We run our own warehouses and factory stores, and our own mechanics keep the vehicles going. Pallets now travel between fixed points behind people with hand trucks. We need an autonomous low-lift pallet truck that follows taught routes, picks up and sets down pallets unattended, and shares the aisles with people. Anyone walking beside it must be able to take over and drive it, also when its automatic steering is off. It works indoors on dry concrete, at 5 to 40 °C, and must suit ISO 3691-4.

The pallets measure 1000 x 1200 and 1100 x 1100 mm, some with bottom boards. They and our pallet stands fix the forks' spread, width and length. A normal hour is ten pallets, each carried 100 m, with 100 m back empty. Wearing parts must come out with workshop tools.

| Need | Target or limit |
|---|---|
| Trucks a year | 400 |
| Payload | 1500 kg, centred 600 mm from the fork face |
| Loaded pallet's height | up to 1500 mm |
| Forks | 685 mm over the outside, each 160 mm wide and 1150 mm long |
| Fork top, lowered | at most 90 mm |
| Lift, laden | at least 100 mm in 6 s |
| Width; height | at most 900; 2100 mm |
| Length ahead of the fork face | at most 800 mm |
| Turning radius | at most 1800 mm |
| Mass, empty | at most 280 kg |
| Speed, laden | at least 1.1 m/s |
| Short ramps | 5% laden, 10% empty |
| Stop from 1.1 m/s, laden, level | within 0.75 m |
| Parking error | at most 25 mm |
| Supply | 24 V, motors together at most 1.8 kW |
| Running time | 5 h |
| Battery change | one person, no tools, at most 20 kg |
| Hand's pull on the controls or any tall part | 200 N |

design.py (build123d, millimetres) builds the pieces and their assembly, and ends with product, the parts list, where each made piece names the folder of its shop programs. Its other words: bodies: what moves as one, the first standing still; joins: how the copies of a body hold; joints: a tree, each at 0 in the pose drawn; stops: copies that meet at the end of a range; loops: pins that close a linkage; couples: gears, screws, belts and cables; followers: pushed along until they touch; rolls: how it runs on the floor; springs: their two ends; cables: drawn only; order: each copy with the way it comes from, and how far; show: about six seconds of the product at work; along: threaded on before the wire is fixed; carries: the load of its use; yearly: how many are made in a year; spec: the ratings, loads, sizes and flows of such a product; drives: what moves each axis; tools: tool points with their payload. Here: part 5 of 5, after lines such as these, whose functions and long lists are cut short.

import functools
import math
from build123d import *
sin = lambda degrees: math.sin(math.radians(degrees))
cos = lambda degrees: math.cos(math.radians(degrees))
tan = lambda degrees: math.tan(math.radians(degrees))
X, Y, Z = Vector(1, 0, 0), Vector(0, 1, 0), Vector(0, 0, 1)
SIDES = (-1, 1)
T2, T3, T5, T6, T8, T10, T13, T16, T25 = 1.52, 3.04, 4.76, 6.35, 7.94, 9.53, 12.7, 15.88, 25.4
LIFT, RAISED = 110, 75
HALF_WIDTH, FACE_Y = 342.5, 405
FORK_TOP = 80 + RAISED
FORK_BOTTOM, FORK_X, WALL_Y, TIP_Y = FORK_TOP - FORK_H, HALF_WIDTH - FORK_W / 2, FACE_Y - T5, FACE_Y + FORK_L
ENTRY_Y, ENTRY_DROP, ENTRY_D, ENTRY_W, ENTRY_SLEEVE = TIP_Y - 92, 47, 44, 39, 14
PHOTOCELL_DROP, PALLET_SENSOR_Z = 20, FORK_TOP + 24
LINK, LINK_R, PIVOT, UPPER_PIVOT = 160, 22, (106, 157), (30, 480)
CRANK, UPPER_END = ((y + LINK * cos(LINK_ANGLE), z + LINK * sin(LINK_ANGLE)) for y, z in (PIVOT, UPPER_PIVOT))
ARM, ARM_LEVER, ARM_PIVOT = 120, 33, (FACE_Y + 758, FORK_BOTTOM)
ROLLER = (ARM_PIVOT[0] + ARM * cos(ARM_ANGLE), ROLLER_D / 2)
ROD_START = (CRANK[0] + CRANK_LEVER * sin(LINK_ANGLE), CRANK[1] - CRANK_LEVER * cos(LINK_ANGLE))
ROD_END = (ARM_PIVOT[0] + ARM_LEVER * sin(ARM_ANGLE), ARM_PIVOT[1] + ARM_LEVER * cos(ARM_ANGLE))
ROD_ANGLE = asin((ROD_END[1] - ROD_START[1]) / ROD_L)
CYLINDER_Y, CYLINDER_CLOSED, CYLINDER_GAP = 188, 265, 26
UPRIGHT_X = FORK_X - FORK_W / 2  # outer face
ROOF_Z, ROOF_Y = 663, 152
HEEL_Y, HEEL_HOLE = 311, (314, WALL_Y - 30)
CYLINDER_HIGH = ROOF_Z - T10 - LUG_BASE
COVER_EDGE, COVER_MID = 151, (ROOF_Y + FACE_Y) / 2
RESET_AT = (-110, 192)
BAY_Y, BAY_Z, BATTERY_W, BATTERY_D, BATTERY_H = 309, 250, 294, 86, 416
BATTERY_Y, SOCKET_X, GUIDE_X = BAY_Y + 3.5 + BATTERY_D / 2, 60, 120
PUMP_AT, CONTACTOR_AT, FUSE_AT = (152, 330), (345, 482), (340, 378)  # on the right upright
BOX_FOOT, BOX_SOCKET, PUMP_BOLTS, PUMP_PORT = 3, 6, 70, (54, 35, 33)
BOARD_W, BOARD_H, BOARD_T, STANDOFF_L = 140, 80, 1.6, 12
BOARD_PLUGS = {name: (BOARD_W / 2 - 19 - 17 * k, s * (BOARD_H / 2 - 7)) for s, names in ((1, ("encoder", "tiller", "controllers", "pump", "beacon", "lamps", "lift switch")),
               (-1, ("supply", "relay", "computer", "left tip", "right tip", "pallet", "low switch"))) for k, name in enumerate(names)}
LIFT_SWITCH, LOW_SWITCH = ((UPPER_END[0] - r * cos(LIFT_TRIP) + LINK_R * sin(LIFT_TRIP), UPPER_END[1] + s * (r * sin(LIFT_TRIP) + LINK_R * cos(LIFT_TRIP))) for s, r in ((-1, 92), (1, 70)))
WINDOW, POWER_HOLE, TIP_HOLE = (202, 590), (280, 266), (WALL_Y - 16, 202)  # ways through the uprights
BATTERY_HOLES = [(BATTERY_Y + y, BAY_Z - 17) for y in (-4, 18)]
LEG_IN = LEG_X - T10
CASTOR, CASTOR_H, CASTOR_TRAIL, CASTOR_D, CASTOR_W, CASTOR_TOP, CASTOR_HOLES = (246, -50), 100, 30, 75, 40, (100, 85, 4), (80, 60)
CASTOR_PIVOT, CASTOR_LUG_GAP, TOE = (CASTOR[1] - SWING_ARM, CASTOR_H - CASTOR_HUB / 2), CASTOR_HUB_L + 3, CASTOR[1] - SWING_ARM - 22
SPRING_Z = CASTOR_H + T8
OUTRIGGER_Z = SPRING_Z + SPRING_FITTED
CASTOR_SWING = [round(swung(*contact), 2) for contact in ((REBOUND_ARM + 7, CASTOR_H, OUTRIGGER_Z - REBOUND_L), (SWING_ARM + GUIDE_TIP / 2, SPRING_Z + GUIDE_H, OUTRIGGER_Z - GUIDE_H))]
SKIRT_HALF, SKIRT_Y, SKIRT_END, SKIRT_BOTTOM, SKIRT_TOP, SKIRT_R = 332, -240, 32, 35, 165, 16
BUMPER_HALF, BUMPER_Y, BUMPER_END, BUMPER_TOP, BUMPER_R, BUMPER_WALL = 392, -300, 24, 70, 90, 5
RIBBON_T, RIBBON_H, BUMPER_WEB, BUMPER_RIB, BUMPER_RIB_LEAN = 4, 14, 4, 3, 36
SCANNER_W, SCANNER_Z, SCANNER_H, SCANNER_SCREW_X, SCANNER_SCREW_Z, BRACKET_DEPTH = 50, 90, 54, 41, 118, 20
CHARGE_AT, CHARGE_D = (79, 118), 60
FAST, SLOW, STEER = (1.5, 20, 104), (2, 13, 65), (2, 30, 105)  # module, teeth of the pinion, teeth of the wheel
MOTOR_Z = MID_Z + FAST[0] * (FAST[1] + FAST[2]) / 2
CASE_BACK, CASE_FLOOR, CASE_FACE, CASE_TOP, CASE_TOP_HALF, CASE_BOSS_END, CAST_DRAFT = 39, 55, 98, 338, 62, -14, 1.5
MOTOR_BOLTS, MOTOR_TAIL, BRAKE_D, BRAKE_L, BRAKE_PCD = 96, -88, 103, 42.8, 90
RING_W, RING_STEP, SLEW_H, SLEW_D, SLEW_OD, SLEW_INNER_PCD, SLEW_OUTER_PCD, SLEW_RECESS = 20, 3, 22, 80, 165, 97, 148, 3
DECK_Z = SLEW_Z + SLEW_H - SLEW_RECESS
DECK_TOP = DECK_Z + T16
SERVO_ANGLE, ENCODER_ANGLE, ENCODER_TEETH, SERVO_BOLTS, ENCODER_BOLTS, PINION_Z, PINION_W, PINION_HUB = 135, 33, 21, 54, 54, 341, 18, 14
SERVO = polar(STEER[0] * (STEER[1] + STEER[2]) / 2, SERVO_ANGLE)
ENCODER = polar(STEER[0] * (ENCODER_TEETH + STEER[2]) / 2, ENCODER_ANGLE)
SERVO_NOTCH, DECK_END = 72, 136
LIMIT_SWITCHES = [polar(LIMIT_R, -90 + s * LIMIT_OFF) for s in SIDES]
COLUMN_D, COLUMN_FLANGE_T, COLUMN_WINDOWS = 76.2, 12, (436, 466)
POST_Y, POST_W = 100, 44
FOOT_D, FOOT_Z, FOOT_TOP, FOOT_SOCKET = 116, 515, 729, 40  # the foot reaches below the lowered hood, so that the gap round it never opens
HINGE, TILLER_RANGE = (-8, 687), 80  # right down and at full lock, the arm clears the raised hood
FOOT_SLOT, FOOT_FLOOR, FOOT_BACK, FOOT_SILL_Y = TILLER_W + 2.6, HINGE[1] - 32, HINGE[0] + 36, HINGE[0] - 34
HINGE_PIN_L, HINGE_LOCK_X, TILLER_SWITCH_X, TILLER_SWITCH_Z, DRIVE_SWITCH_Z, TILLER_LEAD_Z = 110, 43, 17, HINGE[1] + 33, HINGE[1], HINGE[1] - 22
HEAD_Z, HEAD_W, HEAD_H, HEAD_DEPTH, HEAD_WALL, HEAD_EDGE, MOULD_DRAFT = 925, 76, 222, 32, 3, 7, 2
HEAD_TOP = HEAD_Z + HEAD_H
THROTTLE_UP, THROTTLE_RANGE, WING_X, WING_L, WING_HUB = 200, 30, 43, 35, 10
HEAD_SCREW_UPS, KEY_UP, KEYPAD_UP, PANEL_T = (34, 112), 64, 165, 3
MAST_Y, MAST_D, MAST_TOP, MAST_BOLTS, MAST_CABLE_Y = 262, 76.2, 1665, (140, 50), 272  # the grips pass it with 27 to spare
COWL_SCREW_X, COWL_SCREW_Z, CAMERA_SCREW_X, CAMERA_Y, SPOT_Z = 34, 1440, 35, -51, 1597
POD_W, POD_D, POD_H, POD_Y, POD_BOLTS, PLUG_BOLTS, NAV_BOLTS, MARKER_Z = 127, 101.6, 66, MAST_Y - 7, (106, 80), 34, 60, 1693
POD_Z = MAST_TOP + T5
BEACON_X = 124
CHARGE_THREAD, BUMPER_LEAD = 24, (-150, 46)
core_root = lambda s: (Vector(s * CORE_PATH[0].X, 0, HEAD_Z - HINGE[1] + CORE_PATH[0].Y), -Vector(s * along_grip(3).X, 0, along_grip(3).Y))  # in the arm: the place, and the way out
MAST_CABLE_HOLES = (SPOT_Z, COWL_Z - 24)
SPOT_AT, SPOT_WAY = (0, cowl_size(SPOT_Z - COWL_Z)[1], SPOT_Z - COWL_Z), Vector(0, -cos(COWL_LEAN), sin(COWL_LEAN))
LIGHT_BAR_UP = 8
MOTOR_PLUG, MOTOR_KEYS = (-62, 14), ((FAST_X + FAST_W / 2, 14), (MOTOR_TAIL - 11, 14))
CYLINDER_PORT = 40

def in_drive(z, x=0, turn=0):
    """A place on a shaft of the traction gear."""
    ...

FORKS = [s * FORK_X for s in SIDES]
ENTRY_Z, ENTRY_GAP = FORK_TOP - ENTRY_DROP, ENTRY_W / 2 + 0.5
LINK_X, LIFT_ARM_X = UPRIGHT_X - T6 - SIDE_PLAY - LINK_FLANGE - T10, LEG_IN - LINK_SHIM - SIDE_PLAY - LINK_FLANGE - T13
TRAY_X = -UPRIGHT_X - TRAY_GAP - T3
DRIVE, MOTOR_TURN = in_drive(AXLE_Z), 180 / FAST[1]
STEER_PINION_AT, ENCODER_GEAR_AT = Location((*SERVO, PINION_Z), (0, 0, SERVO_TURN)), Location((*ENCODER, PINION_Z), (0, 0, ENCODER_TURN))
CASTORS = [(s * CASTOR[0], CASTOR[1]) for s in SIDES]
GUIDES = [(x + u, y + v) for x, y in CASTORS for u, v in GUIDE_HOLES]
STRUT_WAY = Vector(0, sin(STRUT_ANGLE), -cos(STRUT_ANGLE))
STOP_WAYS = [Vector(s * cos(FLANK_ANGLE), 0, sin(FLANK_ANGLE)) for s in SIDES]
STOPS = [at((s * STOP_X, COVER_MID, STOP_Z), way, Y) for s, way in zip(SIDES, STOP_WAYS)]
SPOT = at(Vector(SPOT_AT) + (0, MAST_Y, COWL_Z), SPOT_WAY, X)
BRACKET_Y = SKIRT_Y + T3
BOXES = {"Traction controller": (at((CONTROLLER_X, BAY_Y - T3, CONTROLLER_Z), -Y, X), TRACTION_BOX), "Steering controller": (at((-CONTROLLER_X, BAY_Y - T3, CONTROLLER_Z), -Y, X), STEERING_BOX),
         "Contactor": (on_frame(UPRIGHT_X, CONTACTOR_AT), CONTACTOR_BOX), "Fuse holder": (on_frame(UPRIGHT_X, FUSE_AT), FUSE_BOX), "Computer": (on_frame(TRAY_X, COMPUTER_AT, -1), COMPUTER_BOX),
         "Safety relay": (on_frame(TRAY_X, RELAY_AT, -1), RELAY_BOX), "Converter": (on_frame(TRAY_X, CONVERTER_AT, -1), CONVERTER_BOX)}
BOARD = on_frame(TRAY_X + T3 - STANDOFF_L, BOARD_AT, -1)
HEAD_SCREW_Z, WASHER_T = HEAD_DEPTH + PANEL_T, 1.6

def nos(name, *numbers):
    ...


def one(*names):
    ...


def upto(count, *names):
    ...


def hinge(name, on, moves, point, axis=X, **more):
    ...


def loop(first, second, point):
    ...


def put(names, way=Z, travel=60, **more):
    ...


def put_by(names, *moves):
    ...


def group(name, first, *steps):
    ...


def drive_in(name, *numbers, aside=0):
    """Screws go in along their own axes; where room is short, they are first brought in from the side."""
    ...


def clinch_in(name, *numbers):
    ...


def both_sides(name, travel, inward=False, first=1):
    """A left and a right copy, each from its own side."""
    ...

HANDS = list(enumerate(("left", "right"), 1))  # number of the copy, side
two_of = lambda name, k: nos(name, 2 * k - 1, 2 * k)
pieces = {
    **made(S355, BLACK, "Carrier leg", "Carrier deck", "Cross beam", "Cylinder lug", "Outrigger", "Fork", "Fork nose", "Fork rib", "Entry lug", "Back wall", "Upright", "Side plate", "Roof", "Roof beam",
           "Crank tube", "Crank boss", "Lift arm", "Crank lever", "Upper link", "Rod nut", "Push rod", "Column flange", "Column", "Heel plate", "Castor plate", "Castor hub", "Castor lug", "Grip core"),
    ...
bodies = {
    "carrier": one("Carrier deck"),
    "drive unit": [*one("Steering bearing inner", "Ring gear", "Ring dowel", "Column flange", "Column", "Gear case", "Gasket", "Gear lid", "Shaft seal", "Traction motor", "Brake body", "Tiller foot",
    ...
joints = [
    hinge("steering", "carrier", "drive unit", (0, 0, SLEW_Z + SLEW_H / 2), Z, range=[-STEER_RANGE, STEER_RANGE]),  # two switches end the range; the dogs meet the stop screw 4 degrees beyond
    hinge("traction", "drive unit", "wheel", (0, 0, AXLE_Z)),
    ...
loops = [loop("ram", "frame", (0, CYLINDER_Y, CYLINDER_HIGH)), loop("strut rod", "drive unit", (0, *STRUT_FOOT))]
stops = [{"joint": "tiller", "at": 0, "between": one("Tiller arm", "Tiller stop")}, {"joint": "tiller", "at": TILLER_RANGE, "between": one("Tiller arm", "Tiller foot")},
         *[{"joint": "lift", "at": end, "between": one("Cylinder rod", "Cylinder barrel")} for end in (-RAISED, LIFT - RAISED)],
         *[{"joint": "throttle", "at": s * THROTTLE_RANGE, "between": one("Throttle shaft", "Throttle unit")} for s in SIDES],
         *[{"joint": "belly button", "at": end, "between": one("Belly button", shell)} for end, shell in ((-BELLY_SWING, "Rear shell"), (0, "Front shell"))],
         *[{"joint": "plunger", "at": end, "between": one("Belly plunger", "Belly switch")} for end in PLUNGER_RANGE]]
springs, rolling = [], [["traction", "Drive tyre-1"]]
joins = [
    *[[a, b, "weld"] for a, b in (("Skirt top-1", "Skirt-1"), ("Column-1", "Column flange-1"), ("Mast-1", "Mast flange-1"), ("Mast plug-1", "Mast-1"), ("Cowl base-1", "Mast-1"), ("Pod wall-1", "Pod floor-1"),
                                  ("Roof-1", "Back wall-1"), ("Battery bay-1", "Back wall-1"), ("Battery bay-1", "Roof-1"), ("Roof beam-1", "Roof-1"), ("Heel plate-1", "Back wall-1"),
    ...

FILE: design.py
for k, side in HANDS:
    s, (x, y) = SIDES[k - 1], CASTORS[k - 1]
    fork, mount, swivel, wheel, link, push_rod, arm, roller, entry = s * FORK_X, *(f"{side} {part}" for part in (
        "castor mount", "castor swivel", "castor wheel", "link", "push rod", "roller arm", "roller", "entry roller"))
    bodies |= {
        mount: [f"Castor plate-{k}", f"Castor hub-{k}", f"Castor top-{k}", *two_of("Castor bush", k), *two_of("Spring guide", k), *nos("Castor screw", *range(4 * k - 3, 4 * k + 1))],
        swivel: [f"Castor fork-{k}"],
        wheel: [f"Castor wheel-{k}"],
        link: [f"Upper link-{k}", *nos("Link bush", k + 2, k + 4)],
        push_rod: [f"{name}-{k}" for name in ("Rod eye", "Rod lock nut", "Rod nut", "Push rod", "Rod head", "Rod bush")] + [f"Rod bush-{k + 2}"],
        arm: [f"Roller arm-{k}", f"Roller axle-{k}", f"Rod pin-{k + 2}", f"Rod circlip-{k + 2}", f"Grease nipple-{k + 2}", f"Axle circlip-{k + 4}", *two_of("Arm bush", k),
              *two_of("Roller bearing inner", k), *two_of("Roller shim", k)],
        roller: [f"Roller core-{k}", f"Roller tyre-{k}", *two_of("Roller bearing outer", k)],
        entry: [f"Entry roller-{k}"],
    }
    joints += [
        hinge(mount, "carrier", mount, (x, *CASTOR_PIVOT), range=CASTOR_SWING),  # it drops only where the floor dips away under it
        hinge(swivel, mount, swivel, (x, y, CASTOR_H), Z),
        hinge(wheel, swivel, wheel, (x, y + CASTOR_TRAIL, CASTOR_D / 2)),
        hinge(link, "carrier", link, (s * LINK_X, *UPPER_PIVOT)),
        hinge(push_rod, "crank", push_rod, (fork, *ROD_START)),
        hinge(arm, "frame", arm, (fork, *ARM_PIVOT)),
        hinge(roller, arm, roller, (fork, *ROLLER)),
        hinge(entry, "frame", entry, (fork, ENTRY_Y, ENTRY_Z)),
    ]
    loops += [loop(link, "frame", (s * LINK_X, *UPPER_END)), loop(push_rod, arm, (fork, *ROD_END))]
    stops += [{"joint": mount, "at": CASTOR_SWING[0], "between": [f"Shoulder screw-{k}", f"Castor plate-{k}"]}, {"joint": mount, "at": CASTOR_SWING[1], "between": nos("Spring guide", 2 * k + 4, 2 * k)}]
    springs += [{"copy": f"Castor spring-{n}", "from": [mount, [*GUIDES[n - 1], SPRING_Z]], "to": ["carrier", [*GUIDES[n - 1], OUTRIGGER_Z]]} for n in (2 * k - 1, 2 * k)]
    rolling += [[roller, f"Roller tyre-{k}"], [wheel, f"Castor wheel-{k}"]]
    seams = {"Carrier leg": ["Carrier deck-1", *upto(2, "Cross beam"), f"Outrigger-{k}"], "Cylinder lug": upto(2, "Cross beam"), "Lift arm": ["Crank tube-1"], "Crank boss": ["Crank tube-1"],
             "Fork": ["Back wall-1", f"Fork nose-{k}", f"Upright-{k}", f"Side plate-{k}", *two_of("Fork rib", k), *two_of("Entry lug", k)], "Upright": ["Back wall-1", "Roof-1", "Roof beam-1", "Battery bay-1", "Heel plate-1", f"Front wall-{k}"],
             "Battery guide": ["Battery bay-1", f"Upright-{k}"], "Side plate": ["Back wall-1", "Heel plate-1", f"Front wall-{k}"], "Push rod": [f"Rod nut-{k}", f"Rod head-{k}"], "Mast gusset": ["Mast-1", "Mast flange-1"], "Pump nut": ["Upright-2"],
             "Outrigger": two_of("Castor lug", k), "Castor hub": [f"Castor plate-{k}"], "Grip core": ["Tiller arm-1"]}
    joins += [[f"{name}-{k}", other, "weld"] for name, others in seams.items() for other in others]
    joins += [*[[f"Cylinder lug-{k + 2}", other, "weld"] for other in one("Roof", "Roof beam")], *[[lever, f"Crank boss-{k}", "weld"] for lever in two_of("Crank lever", k)]]
    seats = {"Castor plate": two_of("Spring guide", k), "Rod eye": [f"Rod bush-{k + 2}"], "Servo dowel": ["Servo plate-1"], "Lift arm": [f"Link bush-{k}"], "Upper link": nos("Link bush", k + 2, k + 4), "Crank boss": [f"Crank bush-{k}"], "Rod head": [f"Rod bush-{k}"],
             "Roller arm": [*two_of("Arm bush", k), f"Roller axle-{k}", f"Rod pin-{k + 2}"], "Roller core": two_of("Roller bearing outer", k), "Wheel bearing inner": ["Wheel shaft-1"], "Mid bearing inner": ["Pinion shaft-1"],
             "Lid dowel": ["Gear case-1"], "Tiller bush": ["Tiller arm-1"], "Throttle wing": ["Throttle shaft-1"], "Wheel bearing outer": ["Gear case-1"], "Mid bearing outer": [("Gear case-1", "Gear lid-1")[k - 1]],
             "Cylinder pin": [f"Cylinder lug-{2 * k}"], "Rod pin": [f"Crank lever-{3 * k - 2}"], "Arm axle": [f"Fork-{k}"], "Column lead bush": ["Column-1"],
             "Outrigger": two_of("Spring guide", k + 2), "Castor hub": two_of("Castor bush", k), "Castor pin": [f"Castor lug-{3 * k - 2}"], "Belly pin": ["Belly button-1"]}
    joins += [*[[f"{name}-{k}", other, "press"] for name, others in seats.items() for other in others], [f"Column lead bush-{k + 2}", "Cable post-1", "press"]]


def unit(name, k=1):
    """The pieces of one bought unit, which go in together."""
    return [f"{other}-{k}" for other, piece in pieces.items() if piece.get("bought") == pieces[name]["bought"]]


def bearing(name, k):
    return [f"{name} inner-{k}", f"{name} outer-{k}"]


def pinned(pin, clip, way, travel, *then):
    return [put_by(pin, way * travel, *then), put(clip, -way, 10)]


radial = lambda place: place.x_axis.direction
MOTOR_KEY_WAY = radial(in_drive(MOTOR_Z, 0, MOTOR_TURN))
ALONG_ROD = Vector(0, cos(ROD_ANGLE), sin(ROD_ANGLE))
order = [
    # The carrier
    {"put": ["Carrier deck-1"]}, *both_sides("Carrier leg", 40), put(upto(2, "Cross beam"), -Z, 250), put(upto(2, "Cylinder lug"), Z, 160), *both_sides("Outrigger", 40), put(upto(4, "Castor lug"), -Z, 20),
    put("Cable post-1", Z, 20),
    put(nos("Column lead bush", 3, 4), X, 20), group("servo plate", "Servo plate-1", put(upto(2, "Servo dowel"), Z, 20)), put("@servo plate", -Z, 20), *drive_in("Servo plate screw"),
    put(unit("Steering bearing outer"), -Z, 300), *drive_in("Deck screw"),
    put(unit("Steering servo"), Z, 160), put("Servo key-1", radial(STEER_PINION_AT), 12), put("Steering pinion-1", -Z, 240), put("Pinion set screw-1", -radial(STEER_PINION_AT), 14),
    *drive_in("Servo screw"), put(unit("Steering encoder"), Z, 160), put("Encoder gear-1", -Z, 240), put("Encoder set screw-1", -radial(ENCODER_GEAR_AT), 12), *drive_in("Encoder screw"),
    # The drive unit
    group("pinion shaft", "Pinion shaft-1", put("Mid key-1", -Z, 20), put("Mid gear-1", X), put(bearing("Mid bearing", 2), X, 20)),
    group("motor", unit("Traction motor"), put(upto(2, "Motor key"), MOTOR_KEY_WAY, 60), put("Motor pinion-1", X, 30), put(unit("Brake body"), -X), *drive_in("Brake screw")),
    group("drive unit", "Gear case-1", put(bearing("Wheel bearing", 1), -X, 40), put("Shaft seal-1", -X, 20), put("Wheel shaft-1", -X, 120), put(bearing("Wheel bearing", 2), X, 80),
          put(bearing("Mid bearing", 1), X, 70), put_by("Output key-1", -5 * Z, 60 * X), put("Output gear-1", X), put("Output circlip-1", X, 30), put("@pinion shaft", X, 70), put(upto(2, "Lid dowel"), X, 20), put("Gasket-1", X, 30),
          put("Gear lid-1", X, 30), *drive_in("Lid screw"), put(unit("Wheel centre"), -X, 80), *drive_in("Wheel screw"), put("@motor", -X, 160), *drive_in("Motor screw"),
          put("Ring dowel-1", Z, 20), put("Ring gear-1", Z, 30), *drive_in("Ring screw"), *drive_in("Limit dog"), put("Column dowel-1", Z, 20)),
    *[step for k, side in HANDS for step in (
        group(f"{side} castor", f"Castor plate-{k}", put(f"Castor hub-{k}", -Z, 20), *both_sides("Castor bush", 20, first=2 * k - 1), put(two_of("Spring guide", k), Z, 20), put(two_of("Castor spring", k), Z, 40)),
        put(two_of("Spring guide", k + 2), -Z, 20), put(f"@{side} castor", -Z, 90), *pinned(f"Castor pin-{k}", f"Castor circlip-{k}", SIDES[k - 1] * X, 110), put(f"Shoulder screw-{k}", -Z, 65),
        put(unit("Castor top", k), -Z, 20), *drive_in("Castor screw", *range(4 * k - 3, 4 * k + 1)))],
    put(unit("Cylinder barrel"), Z, 300), *pinned("Cylinder pin-1", "Axle circlip-1", X, 200),
    # The fork frame with its linkage
    group("crank", "Crank tube-1", *both_sides("Lift arm", 100), *both_sides("Crank boss", 20), *both_sides("Crank lever", 100, first=2), put("Crank lever-1", -X), put("Crank lever-4", X),
          *both_sides("Crank bush", 40), *both_sides("Link bush", 20)),
    *[step for k, side in HANDS for s in [SIDES[k - 1]] for step in (
        group(f"{side} link", f"Upper link-{k}", put(nos("Link bush", k + 2, k + 4), s * X, 20)),
        group(f"{side} stud", f"Link pin-{k + 4}", put(f"Link spacer-{k}", s * X, 50)),
        group(f"{side} eye", f"Rod eye-{k}", put(f"Rod bush-{k + 2}", X, 30), put(f"Rod lock nut-{k}", ALONG_ROD, 50)),
        group(f"{side} rod", f"Push rod-{k}", put(f"Rod nut-{k}", -ALONG_ROD, 20), put(f"Rod head-{k}", ALONG_ROD, 20), put(f"Rod bush-{k}", X, 30), put(f"@{side} eye", -ALONG_ROD, 40)),
        group(f"{side} roller", unit("Roller core", k), put(bearing("Roller bearing", 2 * k - 1), -X, 20), put(bearing("Roller bearing", 2 * k), X, 20)),
        group(f"{side} arm", f"Roller arm-{k}", *both_sides("Arm bush", 30, first=2 * k - 1), put(f"@{side} roller", Y, 100), put(two_of("Roller shim", k), Y, 60),
              *pinned(f"Roller axle-{k}", f"Axle circlip-{k + 4}", s * X, 145), put(f"@{side} rod", Z), *pinned(f"Rod pin-{k + 2}", f"Rod circlip-{k + 2}", s * X, 100),
              put(f"Grease nipple-{k + 2}", s * X, 10)),
        group(f"{side} entry roller", f"Entry roller-{k}", put(f"Entry sleeve-{k}", X, 45)),
        group(f"{side} front wall", f"Front wall-{k}", *clinch_in("Hood nut", k)),
        group(f"{side} fork", f"Fork-{k}", put(f"Fork nose-{k}", Y, 20), put(two_of("Fork rib", k) + two_of("Entry lug", k), -Z, 80)))],
    group("battery bay", "Battery bay-1", *clinch_in("Controller nut"), *clinch_in("Socket nut"), *clinch_in("Peg nut")),
    group("frame", "Back wall-1", put("@left fork", -Z), put("@right fork", -Z), put("Heel plate-1", -Y, 20), put(upto(2, "Upright"), -Y, 120), put(upto(2, "Pump nut"), -X, 10), put(upto(2, "Side plate"), -Y),
          put("@left front wall", -Y, 20), put("@right front wall", -Y, 20), put("@battery bay", Z, 430), put(upto(2, "Battery guide"), Z, 430), put("Roof-1", Z, 20), put(nos("Cylinder lug", 3, 4), -Y, 180), put("Roof beam-1", -Y, 120),
          put(upto(3, "Photocell"), Y, 50), put_by(upto(2, "Photocell nut"), -40 * Y, -60 * Z), put("Photocell nut-3", -Y, 110), put(nos("Lead bush", 7, 8), Z, 20),
          put("@left entry roller", -Z), put("@right entry roller", -Z), *drive_in("Entry bolt"), *both_sides("Entry nut", 20, inward=True),
          put("@crank", -Z, 140), put(upto(2, "Crank shim"), -Z, 120), put("Crank shaft-1", X, 700), *both_sides("Shaft cap", 10), *drive_in("Shaft cap screw"),
          *[step for k, side in HANDS for s in [SIDES[k - 1]] for step in (
              put(f"@{side} arm", -Z, 100), *pinned(f"Arm axle-{k}", f"Axle circlip-{k + 2}", s * X, 170), *pinned(f"Rod pin-{k}", f"Rod circlip-{k}", s * X, 120), put(f"Grease nipple-{k}", s * X, 10),
              put(f"@{side} link", -s * X, 20), put(f"@{side} stud", -s * X, 55), put(f"Link nut-{k + 4}", s * X, 25))],
          put_by("Battery socket-1", 450 * Z), *drive_in("Socket screw"), put(upto(2, "Battery peg"), Z, 20), put(one("Traction controller", "Steering controller"), -Y, 260), *drive_in("Controller screw")),
    put("@frame", Y, 500, aside={"Cylinder rod-1": [0, 0, -RAISED]}), put(upto(2, "Link shim"), -Z), *both_sides("Link pin", 55, inward=True), *both_sides("Link pin", 55, first=3), *both_sides("Link nut", 20),
    *both_sides("Link nut", 20, inward=True, first=3), *pinned("Cylinder pin-2", "Axle circlip-2", X, 220),
    put("@drive unit", -Z, 300), *drive_in("Steering stop"), put(upto(2, "Proximity switch"), Z, 50), put(upto(2, "Switch nut"), Z, 20),
    group("column", "Column flange-1", put("Column-1", Z, 20)), put("@column", Z, 120), *drive_in("Column screw"), put(upto(2, "Column lead bush"), -Y, 20), put(nos("Strut spacer", 3, 4), Z, 80), put("Top cover-1", Z, 80), *drive_in("Cover screw", 9, 10),
    # Hydraulics and electrics
    put("Lead bush-1", -X, 20), put([*nos("Lead bush", 2, 3, 6), "Power lead bush-1"], X, 20), put_by("Power unit-1", 24 * X, 450 * Z), put(one("Contactor", "Fuse holder"), X, 180), *drive_in("Pump screw"), *drive_in("Power screw"),
    group("tray", "Tray-1", *clinch_in("Unit nut"), put(upto(4, "Board standoff"), X, 20), put(one("Computer", "Safety relay", "Converter"), -X, 20), *drive_in("Unit screw"), put("IO board-1", -X, 20), *drive_in("Board screw")),
    put(upto(4, "Tray spacer"), -X, 180), put_by("@tray", -14 * X, 450 * Z), *drive_in("Tray screw"), put(nos("Proximity switch", 3, 5), -X, 50), put(nos("Switch nut", 3, 5), -X, 50),
    put("Reset button-1", Z, 30), put("Reset button nut-1", -Z, 30),
    # Guard, skirt and bumper
    put("Drive guard-1", -Y, 220), *drive_in("Guard screw"),
    group("scanner", "Scanner bracket-1", *clinch_in("Bracket nut"), put("Safety scanner-1", -Y, 40), *drive_in("Scanner screw")),
    group("bumper", "Bumper-1", put("Bumper switch-1", -Z, 30), put("Bumper rail-1", Y, 300)),
    group("skirt", "Skirt-1", *clinch_in("Rail nut"), put("Skirt top-1", Z, 20), put("@scanner", Y, 60), *drive_in("Bracket screw"), put("Charging socket-1", -Y, 30), put("Charging socket nut-1", Y, 30),
          put("@bumper", -Y, 300), *drive_in("Rail screw"), put("Bumper lead bush-1", Y, 20)),
    put("@skirt", -Y, 300), *drive_in("Skirt screw"),
    # The tiller
    group("throttle", unit("Throttle unit"), *both_sides("Throttle wing", 50)),
    group("front shell", "Front shell-1", put("Head panel-1", -Y, 20), put("Key switch-1", -Y, 40), put("Key switch nut-1", Y, 40), put("Keypad-1", -Y, 20)),
    group("tiller", "Tiller arm-1", put("Tiller cam-1", -Z, 30), *[put(f"Grip core-{k}", core_root(SIDES[k - 1])[1], 20) for k, _ in HANDS],
          *both_sides("Tiller bush", 20), put(unit("Gas spring tube"), STRUT_WAY, 60), put(upto(2, "Strut spacer"), Z, 400), put("Upper strut pin-1", X, 70),
          put(nos("Rivet nut", 1, 2), -Y, 20), put(nos("Rivet nut", 3, 4), Y, 20), put("Rear shell-1", Y, 40), put("@throttle", -Y, 80),
          put(unit("Belly switch"), -Y), put("@front shell", -Y), *drive_in("Head screw"), put(upto(4, "Grip screw"), Y, 30), put("Belly button-1", Z), *both_sides("Belly pin", 30)),
    put("Tiller foot-1", Z), *drive_in("Foot screw"), put(nos("Proximity switch", 4, 6), Y, 45), put_by(nos("Switch nut", 4, 6), -15 * Y, 80 * Z),
    # Without its stop the tiller leans back 8 degrees, where the gas spring takes its lower pin at its free length; then the tiller is pulled upright, the stop pressed in and the upper switch set
    put("@tiller", Z, 280), put("Hinge pin-1", X, 120), put("Lock pin-1", -Y, 80), put("Lower strut pin-1", X, 80), put("Tiller stop-1", X, 110),
    # The mast
    group("cowl", "Cowl-1", put("Spot lamp-1", SPOT_WAY, 20), put_by("Spot lamp nut-1", -12 * SPOT_WAY, -200 * Z)),
    group("pod lid", "Pod lid-1", put("Navigation scanner-1", Z, 20), *drive_in("Navigation screw")),
    group("pod", "Pod floor-1", put("Pod wall-1", Z, 20), *both_sides("Marker lamp", 20), put("Light bar-1", -Y, 20)),
    group("mast", "Mast flange-1", put("Mast-1", Z, 20), *both_sides("Mast gusset", 60), put("Cowl base-1", Z, 260), put("Mast plug-1", Z, 20), put(nos("Lead bush", 4, 5), -Y, 20), put("Camera-1", -Z, 20), *drive_in("Camera screw"),
          put("@cowl", Z, 260), *drive_in("Cowl screw"), put("@pod", Z, 20), *drive_in("Pod screw"), put("Mast lead bush-1", Z, 90), put("@pod lid", Z, 30), *drive_in("Pod lid screw")),
    put("@mast", Z, 20), *drive_in("Mast screw", 1, 2, 3, 4, aside=300), put(unit("Beacon base"), Z, 30), put("Aerial-1", Z, 30),
    # Covers and battery
    *[step for k, side in HANDS for s, way in [(SIDES[k - 1], STOP_WAYS[k - 1])] for step in (
        group(f"{side} cover", f"Side cover-{k}", put(f"Stop disc-{k}", way, 10), put([f"Stop button body-{k}", f"Stop button head-{k}"], way, 20), put(f"Stop button nut-{k}", -way, 20),
              put(f"Stop button contacts-{k}", -way, 20)),
        put(f"@{side} cover", s * X, 200))],
    *drive_in("Cover screw", *range(1, 9)), put("Hood-1", -Y, 450), put(nos("Hood washer", 1, 3), -Y, 10), put(nos("Hood washer", 2, 4), Z, 10), *drive_in("Hood screw"),
    put(one("Reflector", "Rating plate"), -Y, 20), put("Battery-1", Z, 430),
]


def cable(d, finish, *runs_on, bend=5):
    """Each run is a body and the corners of the cable's way on it, rounded to bend diameters where there is room; between two bodies the cable hangs free."""
    through = []
    for body, *corners in runs_on:
        corners = [Vector(p) for p in corners]
        legs = [b - a for a, b in zip(corners, corners[1:])]
        room = [leg.length / (1 + (0 < k < len(legs) - 1)) - 0.2 for k, leg in enumerate(legs)]
        marks = [(corners[0], legs[0])]
        for k, corner in enumerate(corners[1:-1]):
            cut = min(bend * d * max(tan(legs[k].get_angle(legs[k + 1]) / 2), 0.3), room[k], room[k + 1])
            marks += [(corner - legs[k].normalized() * cut, legs[k]), (corner + legs[k + 1].normalized() * cut, legs[k + 1])]
        through += [[body, [round(c, 2) for c in point], [round(c, 3) for c in way.normalized()]] for point, way in [*marks, (corners[-1], legs[-1])]]
    return {"d": d, "finish": finish, "through": through}


def socket(name, along, end, lead=30):
    """A lead's two corners at a boxed unit's upper (1) or lower (-1) socket, from the socket outward."""
    place, (_, height, depth, *_) = BOXES[name]
    return [(place * Pos(along, end * (height / 2 + BOX_SOCKET + out), depth - 10)).position for out in (0, lead)]


def motor_socket(name, lead, u=0, v=0):
    place, (_, _, depth, *_) = BOXES[name]
    return [(place * Pos(u, v, depth + BOX_SOCKET + out)).position for out in (0, lead)]

def plug(name, lead=25):
    """The same at a plug of the I/O board, with a third corner above it in the upper row."""
    u, v = BOARD_PLUGS[name]
    return [(BOARD * Pos(u, v + rise, BOARD_T + out)).position for out, rise in ((0, 0), (lead, 0), (lead, 44 if v > 0 else 0))][:3 if v > 0 else 2]


def window(slot):
    """From the tray's side up and in through the left upright."""
    y, layer = WINDOW[0] - 40 + 5 * slot, slot % 2
    return [(-212 - 8 * layer, y, 535), (-212 - 8 * layer, y, 566 + 8 * layer), (-150, y, 566 + 8 * layer)]


def to_fuse(along, u, v):
    """From inside through the right upright's bush, at u, v off its middle, and up into the fuse holder."""
    y, z, end = POWER_HOLE[0] + u, POWER_HOLE[1] + v, socket("Fuse holder", along, -1, 16)
    return [(UPRIGHT_X - 30, y, z), (end[0].X, y, z), end[1], end[0]]


def round_column(k, s, u, v):
    """The two ends of a loop that runs from window k of the column round its left (-1) or right side to the cable post: the corners on the drive unit, and on the carrier."""
    z, y = COLUMN_WINDOWS[k] + v, -78 + s * u
    return [(u, y, z), (u + s * 30, y, z)], [(s * 14, POST_Y - s * u, z), (-s * 22, POST_Y - s * u, z)]


def motor_lead(d, finish, x, u, v):
    """From the traction motor's terminal box, up through ring gear and column, to its controller."""
    turning, fixed = round_column(0, -1, u, v)
    y, z = MOTOR_PLUG[0], MOTOR_Z + MOTOR_PLUG[1]
    return cable(d, finish, ("drive unit", (x, y, z), (x, y, z + 14), (x, -14, CASE_TOP), (u, 4 + v, COLUMN_WINDOWS[0] + v), *turning), ("carrier", *fixed), ("frame", *back(motor_socket("Traction controller", 16, u, v))))


def tiller_lead(d, u, start, end):
    """From the tray through the cable post and the column into the tiller, behind its hinge pin."""
    turning, fixed = round_column(1, 1, u, 0)
    return cable(d, LEAD, ("frame", *start, (-50 + u, 215 + u, start[-1][2]), (-50 + u, 215 + u, 490)), ("carrier", *back(fixed)),
                 ("drive unit", *back(turning), (u, -14, COLUMN_WINDOWS[1]), (5 * u, -15, FOOT_Z + 10), (6 * u, 10, FOOT_Z + 70), (u, 12, FOOT_FLOOR - 5)), ("tiller", (u, HINGE[0] + 16, HINGE[1] + 24), (u, HINGE[0] + 12, 800), *end))


back = lambda corners: corners[::-1]
PLUS, MINUS, LEAD = "red rubber", "black rubber", "grey rubber"
PUMP_X, HOSE_X, HOSE_Y, PUMP_TOP = UPRIGHT_X + 42, UPRIGHT_X + PUMP_PORT[2], PUMP_AT[0] + PUMP_PORT[0], PUMP_AT[1] + 150
PORT_Z, LEG_RUN, TIP_RUN = CYLINDER_HIGH - CYLINDER_PORT, LEG_IN - 4, FORK_X + 66
THROTTLE_Z, SWITCH_TOP, ENCODER_TOP = HEAD_Z + THROTTLE_UP, CASE_TOP + RING_W + 49.5, DECK_TOP + 48
KEYPAD_LEAD_Z, BELLY_LEAD_Z = HEAD_Z + KEYPAD_UP - 12, HEAD_TOP - 10
stop_contact = lambda k, u, lead: [(STOPS[k] * Pos(u + math.copysign(out, u), 0, -35)).position for out in (0, lead)]
TIP_Z, FORK_RUN = FORK_TOP - PHOTOCELL_DROP, FORK_TOP - 12
tip_lead = lambda s: [(s * FORK_X, TIP_Y - 40.5, TIP_Z), (s * FORK_X, ENTRY_Y + 26, TIP_Z), (s * FORK_X, ENTRY_Y, FORK_RUN), (s * FORK_X, ENTRY_Y - 40, FORK_RUN), (s * TIP_RUN, ENTRY_Y - 90, FORK_RUN),
                      (s * TIP_RUN, WALL_Y + 70, FORK_RUN), (s * HEEL_HOLE[0], WALL_Y + 10, FORK_RUN), (s * HEEL_HOLE[0], HEEL_HOLE[1], FORK_RUN)]
from_relay = lambda along, slot: [*socket("Safety relay", along, 1, 140), *window(slot)]
up_the_mast = lambda x, y, top: [(x, MAST_CABLE_Y + y, 610), (x, MAST_CABLE_Y + y, top)]

# Rails: 24 V from the battery through the 150 A fuse and the 200 A contactor, 25 mm2 (102 A rated, 175 A for seconds), and from there
#   through 80 A, 10 mm2, to the traction controller (37 A, 90 A peak), through 80 A, 10 mm2, to the pump (55 A), and through 30 A, 4 mm2, to the steering controller (10 A, 30 A peak);
#   24 V through the 5 A fuse, 1.5 mm2, straight to the safety controller (2.6 A with brake, contactor coil, scanner, pump relay and lowering valve);
#   24 V through the 7.5 A fuse, 1.5 mm2, to the converter's terminals and the I/O board (4 A together), and through the board's 2 A fuse to the sensors, the bus and the lamps (1 A);
#   12 V, 5 A from the converter to the computer, which feeds the camera and the navigation scanner; 29.2 V, 15 A from the charging socket through the 20 A fuse.
# A red or black lead of 7 or 10 is one core; the servo's cable and the grey ones have several. Cable ties, and the edge trim in the uprights' windows, are not drawn
# Traction motor: three cores of 10 mm2 from the traction controller, and a grey cable for its encoder and the brake. Steering servo and its encoder: steering controller, by the servo cable.
#   Both controllers take commands over CAN. Between column and cable post each lead lies in a free loop, half a turn round the column, that winds up or opens by a quarter turn at full lock;
#   the loops are cut 300 long, and drawn tighter
# Steering encoder and the two steering limit switches: I/O board, by the encoder cable. Throttle, belly switch, keypad and the two tiller switches: the throttle's CAN node, by the tiller cable;
#   by hand the truck drives only with the tiller between 8 and 70 degrees, and brakes above and below.
# Pump relay, lowering valve, beacon and lamps: outputs of the I/O board. Forks up, forks down: its inputs. Navigation scanner, camera and aerial: computer.
#   The battery's protection board reports charge, temperature and a coming cut-off to the computer, over CAN on the signal pins of its socket.
# The safety controller has an input of its own, by a lead of its own, for the stop buttons (2 NC), the bumper (four-wire edge), the scanner (OSSD), the key switch, the reset button and the charging socket's
#   contact (1 NC), and reads the wheel's speed from the traction controller. It chooses the scanner's field by speed, 1.7 m ahead of the bumper at full speed, and mutes it with the key on manual; warnings go to the computer over CAN, and a cleared
#   field restarts by itself. With anything in the warning field it stops the truck above CREEP. While a plug is in the charging socket it keeps the torque off and the brake on, in every mode.
#   Its four safe outputs: the contactor's coil, watched by the mirror contact; safe torque off of both controllers; the brake's supply; and SAFE, which alone feeds pump relay and lowering valve.
cables = [
    *[cable(10, core, ("frame", (SOCKET_X + 18, y, z), (UPRIGHT_X + 38, y, z), socket("Fuse holder", y - FUSE_AT[0], -1)[0]), bend=3.4) for core, (y, z) in zip((MINUS, PLUS), BATTERY_HOLES)],
    *[cable(10, PLUS, ("frame", socket("Fuse holder", CONTACTOR_AT[0] - FUSE_AT[0] + u, 1)[0], socket("Contactor", u, -1)[0])) for u in (-19, 19)],
    *[cable(7, core, ("frame", *socket("Traction controller", u, -1, 148 - v), *to_fuse(along, -6, v)[1:])) for core, u, v, along in ((PLUS, 26, 6, -47), (MINUS, 14, -6, -39))],
    cable(7, LEAD, ("frame", *socket("Steering controller", 20, -1, 152), *to_fuse(-31, 6, 6))),
    *[cable(7, core, ("frame", *socket("Fuse holder", along, 1, z - 419), (PUMP_X + 12, 240, z), (PUMP_X + 12, y, z), (PUMP_X + 12, y, PUMP_TOP))) for core, along, y, z in ((PLUS, -47, 162, 516), (MINUS, -38, 142, 526))],
    cable(5, LEAD, ("frame", *back(to_fuse(-16.5, 6, -6)), (-30, 296, 260), (-30, 296, 620), (-60, 197, 620), *back(window(7)), *back(socket("Converter", -20, 1, 40)))),
    cable(5, LEAD, ("frame", *back(to_fuse(-10, 13, 0)), (100, 301, 266), (-22, 301, 266), (-22, 301, 612), (-100, 247, 612), *back(window(17)), *back(socket("Safety relay", -26, 1, 150)))),
    cable(4, LEAD, ("frame", (SOCKET_X - 18, BATTERY_Y + 14, BAY_Z - 17), (0, BATTERY_Y + 14, BAY_Z - 17), *[(x, TIP_HOLE[0], TIP_HOLE[1] + 3.6) for x in (-110, TRAY_X - 40)], *back(socket("Computer", -50, -1, 40)))),
    cable(6, LEAD, ("carrier", (CHARGE_AT[0], SKIRT_Y + 22, CHARGE_AT[1]), (CHARGE_AT[0], -170, CHARGE_AT[1]), (LEG_RUN, -110, CHARGE_AT[1] - 6), (LEG_RUN, -48, CHARGE_AT[1] - 6), (LEG_RUN, -48, 368), (LEG_RUN, DECK_END + 10, 368)),
          ("frame", (LEG_RUN - 4, 245, 385), (LEG_RUN - 4, POWER_HOLE[0], 355), (LEG_RUN - 4, POWER_HOLE[0], POWER_HOLE[1] - 13), *to_fuse(-23.5, 0, -13)[1:])),
    cable(4, LEAD, ("frame", *from_relay(-32, -1)[:-1], (-LEG_RUN + 16, WINDOW[0] - 45, 574), (-LEG_RUN + 16, WINDOW[0] - 45, 545), (-LEG_RUN + 16, 250, 500), (-LEG_RUN + 16, 250, 420)),
          ("carrier", (-LEG_RUN, DECK_END + 10, 350), (-LEG_RUN, -38, 350), (-LEG_RUN + 6, -38, 104), (-LEG_RUN, -182, 104), (CHARGE_AT[0] - 7, -182, 104), (CHARGE_AT[0] - 7, -196, CHARGE_AT[1]),
           (CHARGE_AT[0] - 7, SKIRT_Y + 22, CHARGE_AT[1]))),
    *[motor_lead(*lead) for lead in ((7, MINUS, -11.4, -3.7, 3.7), (7, MINUS, -3.8, -3.7, -3.7), (7, MINUS, 3.8, 3.7, -3.7), (6, LEAD, 11.4, 3.7, 3.7))],
    cable(4, LEAD, ("drive unit", (MOTOR_TAIL - 28, -BRAKE_D / 2, MOTOR_Z), (MOTOR_TAIL - 28, -66, MOTOR_Z), (-44, -66, MOTOR_Z))),
    cable(7, MINUS, ("carrier", (SERVO[0], SERVO[1] + 40, DECK_Z + 99), (SERVO[0], SERVO[1] + 58, DECK_Z + 99), (SERVO[0], SERVO[1] + 74, DECK_Z + 83)), ("frame", *back(motor_socket("Steering controller", 10)))),
    *[cable(3, LEAD, ("carrier", (x, y, SWITCH_TOP), (x, y, z), (x + 10, -118 + 5 * k, z), (132 - 5 * k, -60, z), (132 - 5 * k, -20, z), (ENCODER[0] + 4 - 8 * k, ENCODER[1] - 45, DECK_TOP + 28), (ENCODER[0] + 4 - 8 * k, ENCODER[1] - 19.6, DECK_TOP + 28)))
      for k, (x, y) in enumerate(LIMIT_SWITCHES) for z in [SWITCH_TOP + 12]],
    cable(5, LEAD, ("frame", *plug("encoder"), *window(11), (-40, 244, 560), (125, 244, 560), (125, 244, 505)), ("carrier", (*ENCODER, ENCODER_TOP + 10), (*ENCODER, ENCODER_TOP))),
    cable(5, LEAD, ("frame", *from_relay(40, 0)[:-1], (-LEG_RUN + 4, WINDOW[0] - 40, 566), (-LEG_RUN + 4, 262, 500), (-LEG_RUN + 4, 262, 420)),
          ("carrier", (-LEG_RUN, DECK_END + 10, 360), (-LEG_RUN, -46, 360), (-LEG_RUN, -46, 95), (-LEG_RUN, -190, 95), (0, -190, 95), (0, BRACKET_Y + BRACKET_DEPTH, 95))),
    cable(4, LEAD, ("frame", *from_relay(33, 1)[:-1], (-LEG_RUN + 10, WINDOW[0] - 35, 574), (-LEG_RUN + 10, 256, 516), (-LEG_RUN + 10, 256, 430)),
          ("carrier", (-LEG_RUN, DECK_END + 10, 370), (-LEG_RUN, -54, 370), (-LEG_RUN, -54, 86), (-LEG_RUN, -170, 86), (BUMPER_LEAD[0], -205, BUMPER_LEAD[1]), (BUMPER_LEAD[0], BUMPER_Y + BUMPER_WALL + RIBBON_T, BUMPER_LEAD[1]))),
    tiller_lead(5, 3, [*plug("tiller"), *window(12)], [(-20, HINGE[0] + 10, 1000), (-20, HINGE[0] + 10, THROTTLE_Z - 44)]),
    tiller_lead(4, -3, from_relay(26, 2), [(-12, HINGE[0] + 14, HEAD_Z + 15), (0, HINGE[0] + 12, HEAD_Z + KEY_UP), (0, HINGE[0] - 5, HEAD_Z + KEY_UP)]),
    *[cable(3, LEAD, ("drive unit", *start, (x, 76, TILLER_LEAD_Z), (x, 20, TILLER_LEAD_Z)), ("tiller", (x, HINGE[0] + 14, HINGE[1] + 4), (x + 4, HINGE[0] + 12, 800), (x + 4, HINGE[0], HEAD_Z + 40), (x - 5, HINGE[0], 1020),
                                                                                                  (x - 5, HINGE[0], THROTTLE_Z - 44)))
      for x, start in ((-TILLER_SWITCH_X - 1.7, [(-TILLER_SWITCH_X, y, TILLER_SWITCH_Z) for y in (58.4, 76)]), (-TILLER_SWITCH_X + 1.7, [(TILLER_SWITCH_X, y, DRIVE_SWITCH_Z) for y in (63, 78)]))],
    *[cable(1.6, core, ("tiller", *corners)) for x, core in ((-1, PLUS), (1, MINUS)) for corners in (
        [(x, HINGE[0] - HEAD_SCREW_Z, KEYPAD_LEAD_Z), (x, HINGE[0] - 16, KEYPAD_LEAD_Z), (x, HINGE[0] - 16, THROTTLE_Z - 24 + x), (-11, HINGE[0] - 16, THROTTLE_Z - 24 + x)],
        [(x, HINGE[0] + 10, BELLY_LEAD_Z), (x, HINGE[0] + 20, BELLY_LEAD_Z), (x, HINGE[0] + 20, THROTTLE_Z - 14 - x), (-11, HINGE[0] + 20, THROTTLE_Z - 14 - x)])],
    cable(5, LEAD, ("frame", *plug("controllers"), *window(13), *back(socket("Steering controller", -14, 1, 38)))),
    cable(4, LEAD, ("frame", *socket("Traction controller", -26, 1, 24), *back(socket("Steering controller", 26, 1, 34)))),
    cable(4, LEAD, ("frame", *from_relay(-12, 5), (-118, 200, 566), *back(socket("Steering controller", -26, 1, 30)))),
    cable(5, LEAD, ("frame", *from_relay(-19, 6), (-90, 200, 580), (-40, 250, 580), *back(socket("Traction controller", -14, 1, 34)))),
    cable(5, LEAD, ("frame", *plug("pump"), *window(14), (-40, 234, 600), (60, 234, 600), (130, 170, 562), (PUMP_X - 8, 170, 562), (PUMP_X - 8, 170, PUMP_TOP))),
    cable(4, LEAD, ("frame", *from_relay(12, 4), (-40, 226, 610), (UPRIGHT_X + 12, 232, 612), (UPRIGHT_X + 12, 330, 612), *back(socket("Contactor", 18, 1, 40)))),
    cable(4, LEAD, ("frame", *from_relay(19, 3), (*RESET_AT, 574), (*RESET_AT, ROOF_Z - 26))),
    cable(5, LEAD, ("frame", *socket("Safety relay", -38, 1, 140), (-230, COVER_MID - 52, 520), *back(stop_contact(0, -10, 26)))),
    cable(4, LEAD, ("frame", *stop_contact(0, 10, 22), (-196, COVER_MID + 30, 630), (-196, 236, 628), (196, 236, 628), (196, COVER_MID + 30, 630), *back(stop_contact(1, 10, 22)))),
    cable(4, LEAD, ("frame", *plug("beacon"), *window(15), (-40, 286, 590), (BEACON_X, MAST_Y, 610), (BEACON_X, MAST_Y, ROOF_Z - 14))),
    cable(3, LEAD, ("frame", *socket("Computer", 60, 1, 150), *window(8), (-BEACON_X, MAST_Y, 600), (-BEACON_X, MAST_Y, ROOF_Z - 14))),
    cable(6, LEAD, ("frame", *socket("Computer", 50, 1, 150), *window(9), (-70, MAST_CABLE_Y - 7, 590), *up_the_mast(0, -7, 1600), (0, POD_Y + 3, POD_Z + 20), (0, POD_Y + 3, POD_Z + POD_H + T5))),
    cable(5, LEAD, ("frame", *socket("Computer", 40, 1, 150), *window(10), (-70, MAST_CABLE_Y, 596), *up_the_mast(-7, 0, MAST_CABLE_HOLES[1] - 50), (0, MAST_Y, MAST_CABLE_HOLES[1]), (0, MAST_Y + CAMERA_Y + 11, MAST_CABLE_HOLES[1]))),
    cable(4, LEAD, ("frame", *plug("lamps"), *window(16), (-70, MAST_CABLE_Y + 6, 584), *up_the_mast(0, 6, 1600), (-6, MAST_Y + 4, POD_Z + 4), (-20, POD_Y, MARKER_Z), (10 - POD_W / 2, POD_Y, MARKER_Z))),
    cable(4, LEAD, ("frame", (10 - POD_W / 2, POD_Y - 3, MARKER_Z), (-30, POD_Y - 3, MARKER_Z), (0, POD_Y - 16, MARKER_Z), (30, POD_Y - 3, MARKER_Z), (POD_W / 2 - 10, POD_Y - 3, MARKER_Z))),
    cable(4, LEAD, ("frame", (POD_W / 2 - 10, POD_Y, MARKER_Z - 3), (30, POD_Y, MARKER_Z - 3), (0, POD_Y - 26, POD_Z + LIGHT_BAR_UP), (0, POD_Y - POD_D / 2, POD_Z + LIGHT_BAR_UP))),
    cable(4, LEAD, ("frame", (POD_W / 2 - 10, POD_Y + 3, MARKER_Z), (7, MAST_Y, MARKER_Z), (7, MAST_Y, MAST_CABLE_HOLES[0] + 40), (0, MAST_Y - 14, MAST_CABLE_HOLES[0]), (SPOT * Pos(0, 0, -11)).position)),
    cable(3, LEAD, ("frame", *plug("lift switch"), (-236, 190, LIFT_SWITCH[1] + 30), (-236, *LIFT_SWITCH), (-LINK_X - T10 - 41, *LIFT_SWITCH))),
    cable(3, LEAD, ("frame", *plug("low switch", 56), (-256, 210, 500), (-232, LOW_SWITCH[0] + 30, LOW_SWITCH[1]), (-232, *LOW_SWITCH), (-LINK_X - T10 - 41, *LOW_SWITCH))),
    cable(4, LEAD, ("frame", *socket("Converter", -20, -1, 20), (-230, 221, 366), *back(plug("supply")))),
    cable(4, LEAD, ("frame", *socket("Converter", -12, -1, 14), *back(socket("Computer", 60, 1, 20)))),
    cable(5, LEAD, ("frame", *socket("Safety relay", -14, -1, 20), (-275, 225, 245), *back(plug("relay", 70)))),
    cable(4, LEAD, ("frame", *socket("Computer", 17, 1, 12), *back(plug("computer", 29.4)))),
    cable(4, LEAD, ("frame", *tip_lead(-1), (-HEEL_HOLE[0], HEEL_HOLE[1], 300), *back(plug("left tip", 70)))),
    cable(4, LEAD, ("frame", *tip_lead(1), (*HEEL_HOLE, TIP_HOLE[1]), (250, TIP_HOLE[0] + 2.5, TIP_HOLE[1]), (-280, TIP_HOLE[0] + 2.5, TIP_HOLE[1]), (-280, TIP_HOLE[0], 300), *back(plug("right tip", 64)))),
    cable(4, LEAD, ("frame", (0, FACE_Y - 40.5, PALLET_SENSOR_Z), (0, FACE_Y - 60, PALLET_SENSOR_Z), (-60, FACE_Y - 60, 190), (-120, TIP_HOLE[0] - 2.5, TIP_HOLE[1]), (-272, TIP_HOLE[0] - 2.5, TIP_HOLE[1]),
                    (-272, TIP_HOLE[0] - 2.5, 300), *back(plug("pallet", 58)))),
    # The pressure hose, DN 6
    cable(12, MINUS, ("frame", (HOSE_X, HOSE_Y, PUMP_AT[1] + PUMP_PORT[1]), (HOSE_X, HOSE_Y, PORT_Z), (140, HOSE_Y - 6, PORT_Z)), ("ram", (40, CYLINDER_Y, PORT_Z), (30, CYLINDER_Y, PORT_Z))),
]

product = {
    "name": "Autonomous pallet truck, 1500 kg",
    "yearly": 400,
    "pieces": pieces,
    "bodies": bodies,
    "joins": joins,
    "joints": joints,
    "stops": stops,
    "loops": loops,
    "couples": [{"follows": "mid shaft", "drive": "traction", "ratio": -SLOW[2] / SLOW[1], "between": one("Pinion shaft", "Output gear")},
                {"follows": "rotor", "drive": "mid shaft", "ratio": -FAST[2] / FAST[1], "between": one("Motor pinion", "Mid gear")},
                {"follows": "servo", "drive": "steering", "ratio": -STEER[2] / STEER[1], "between": one("Steering pinion", "Ring gear")},
                {"follows": "encoder", "drive": "steering", "ratio": -STEER[2] / ENCODER_TEETH, "between": one("Encoder gear", "Ring gear")}],
    "followers": [{"joint": "plunger", "between": one("Belly plunger", "Belly button"), "toward": 1}],
    "springs": springs,
    "rolls": {"along": list(Y), "wheels": rolling, "driven_by": "traction"},
    "drives": [{"joint": "traction", "by": one("Traction motor", "Traction rotor"), "rated": 58, "peak": 140, "speed": 690, "brake": True},
               {"joint": "steering", "by": one("Steering servo", "Servo shaft"), "rated": 70, "peak": 200, "speed": 90, "brake": False},
               {"joint": "lift", "by": one("Cylinder barrel", "Cylinder rod"), "rated": 18000, "peak": 20000, "speed": 22, "brake": True}],
    "tools": [{"on": f"Fork-{k}", "at": [FORKS[k - 1], FACE_Y + 600, FORK_TOP], "payload_kg": 750} for k, _ in HANDS],
    "carries": [{"on": upto(2, "Fork"), "newtons": 14700}],
    "cables": cables,
    "order": order,
    "show": [{"move": {"lift": -RAISED}, "seconds": 1}, {"move": {"traction": -300}, "seconds": 1}, {"move": {"lift": LIFT - RAISED}, "seconds": 1.2}, {"move": {"traction": 0}, "seconds": 1},
             {"move": {"steering": 70}, "seconds": 0.8}, {"move": {"steering": -40, "tiller": 55}, "seconds": 1}, {"move": {"steering": 0, "tiller": 0, "lift": 0}, "seconds": 0.8}],
    "spec": {"grams": 230000,
             "volts": 24, "watts": 1800, "run_hours": 5,
             "loads": [{"in": "Cylinder barrel-1", "bar": 160}, {"in": "Gear case-1", "bar": 0.3}, {"in": "Gear lid-1", "bar": 0.3},  # the gear case holds grease and warm air
                       {"joint": "traction", "newton_metres": 210}, {"joint": "steering", "newton_metres": 200}, {"joint": "tiller", "newtons": 200}]},
}
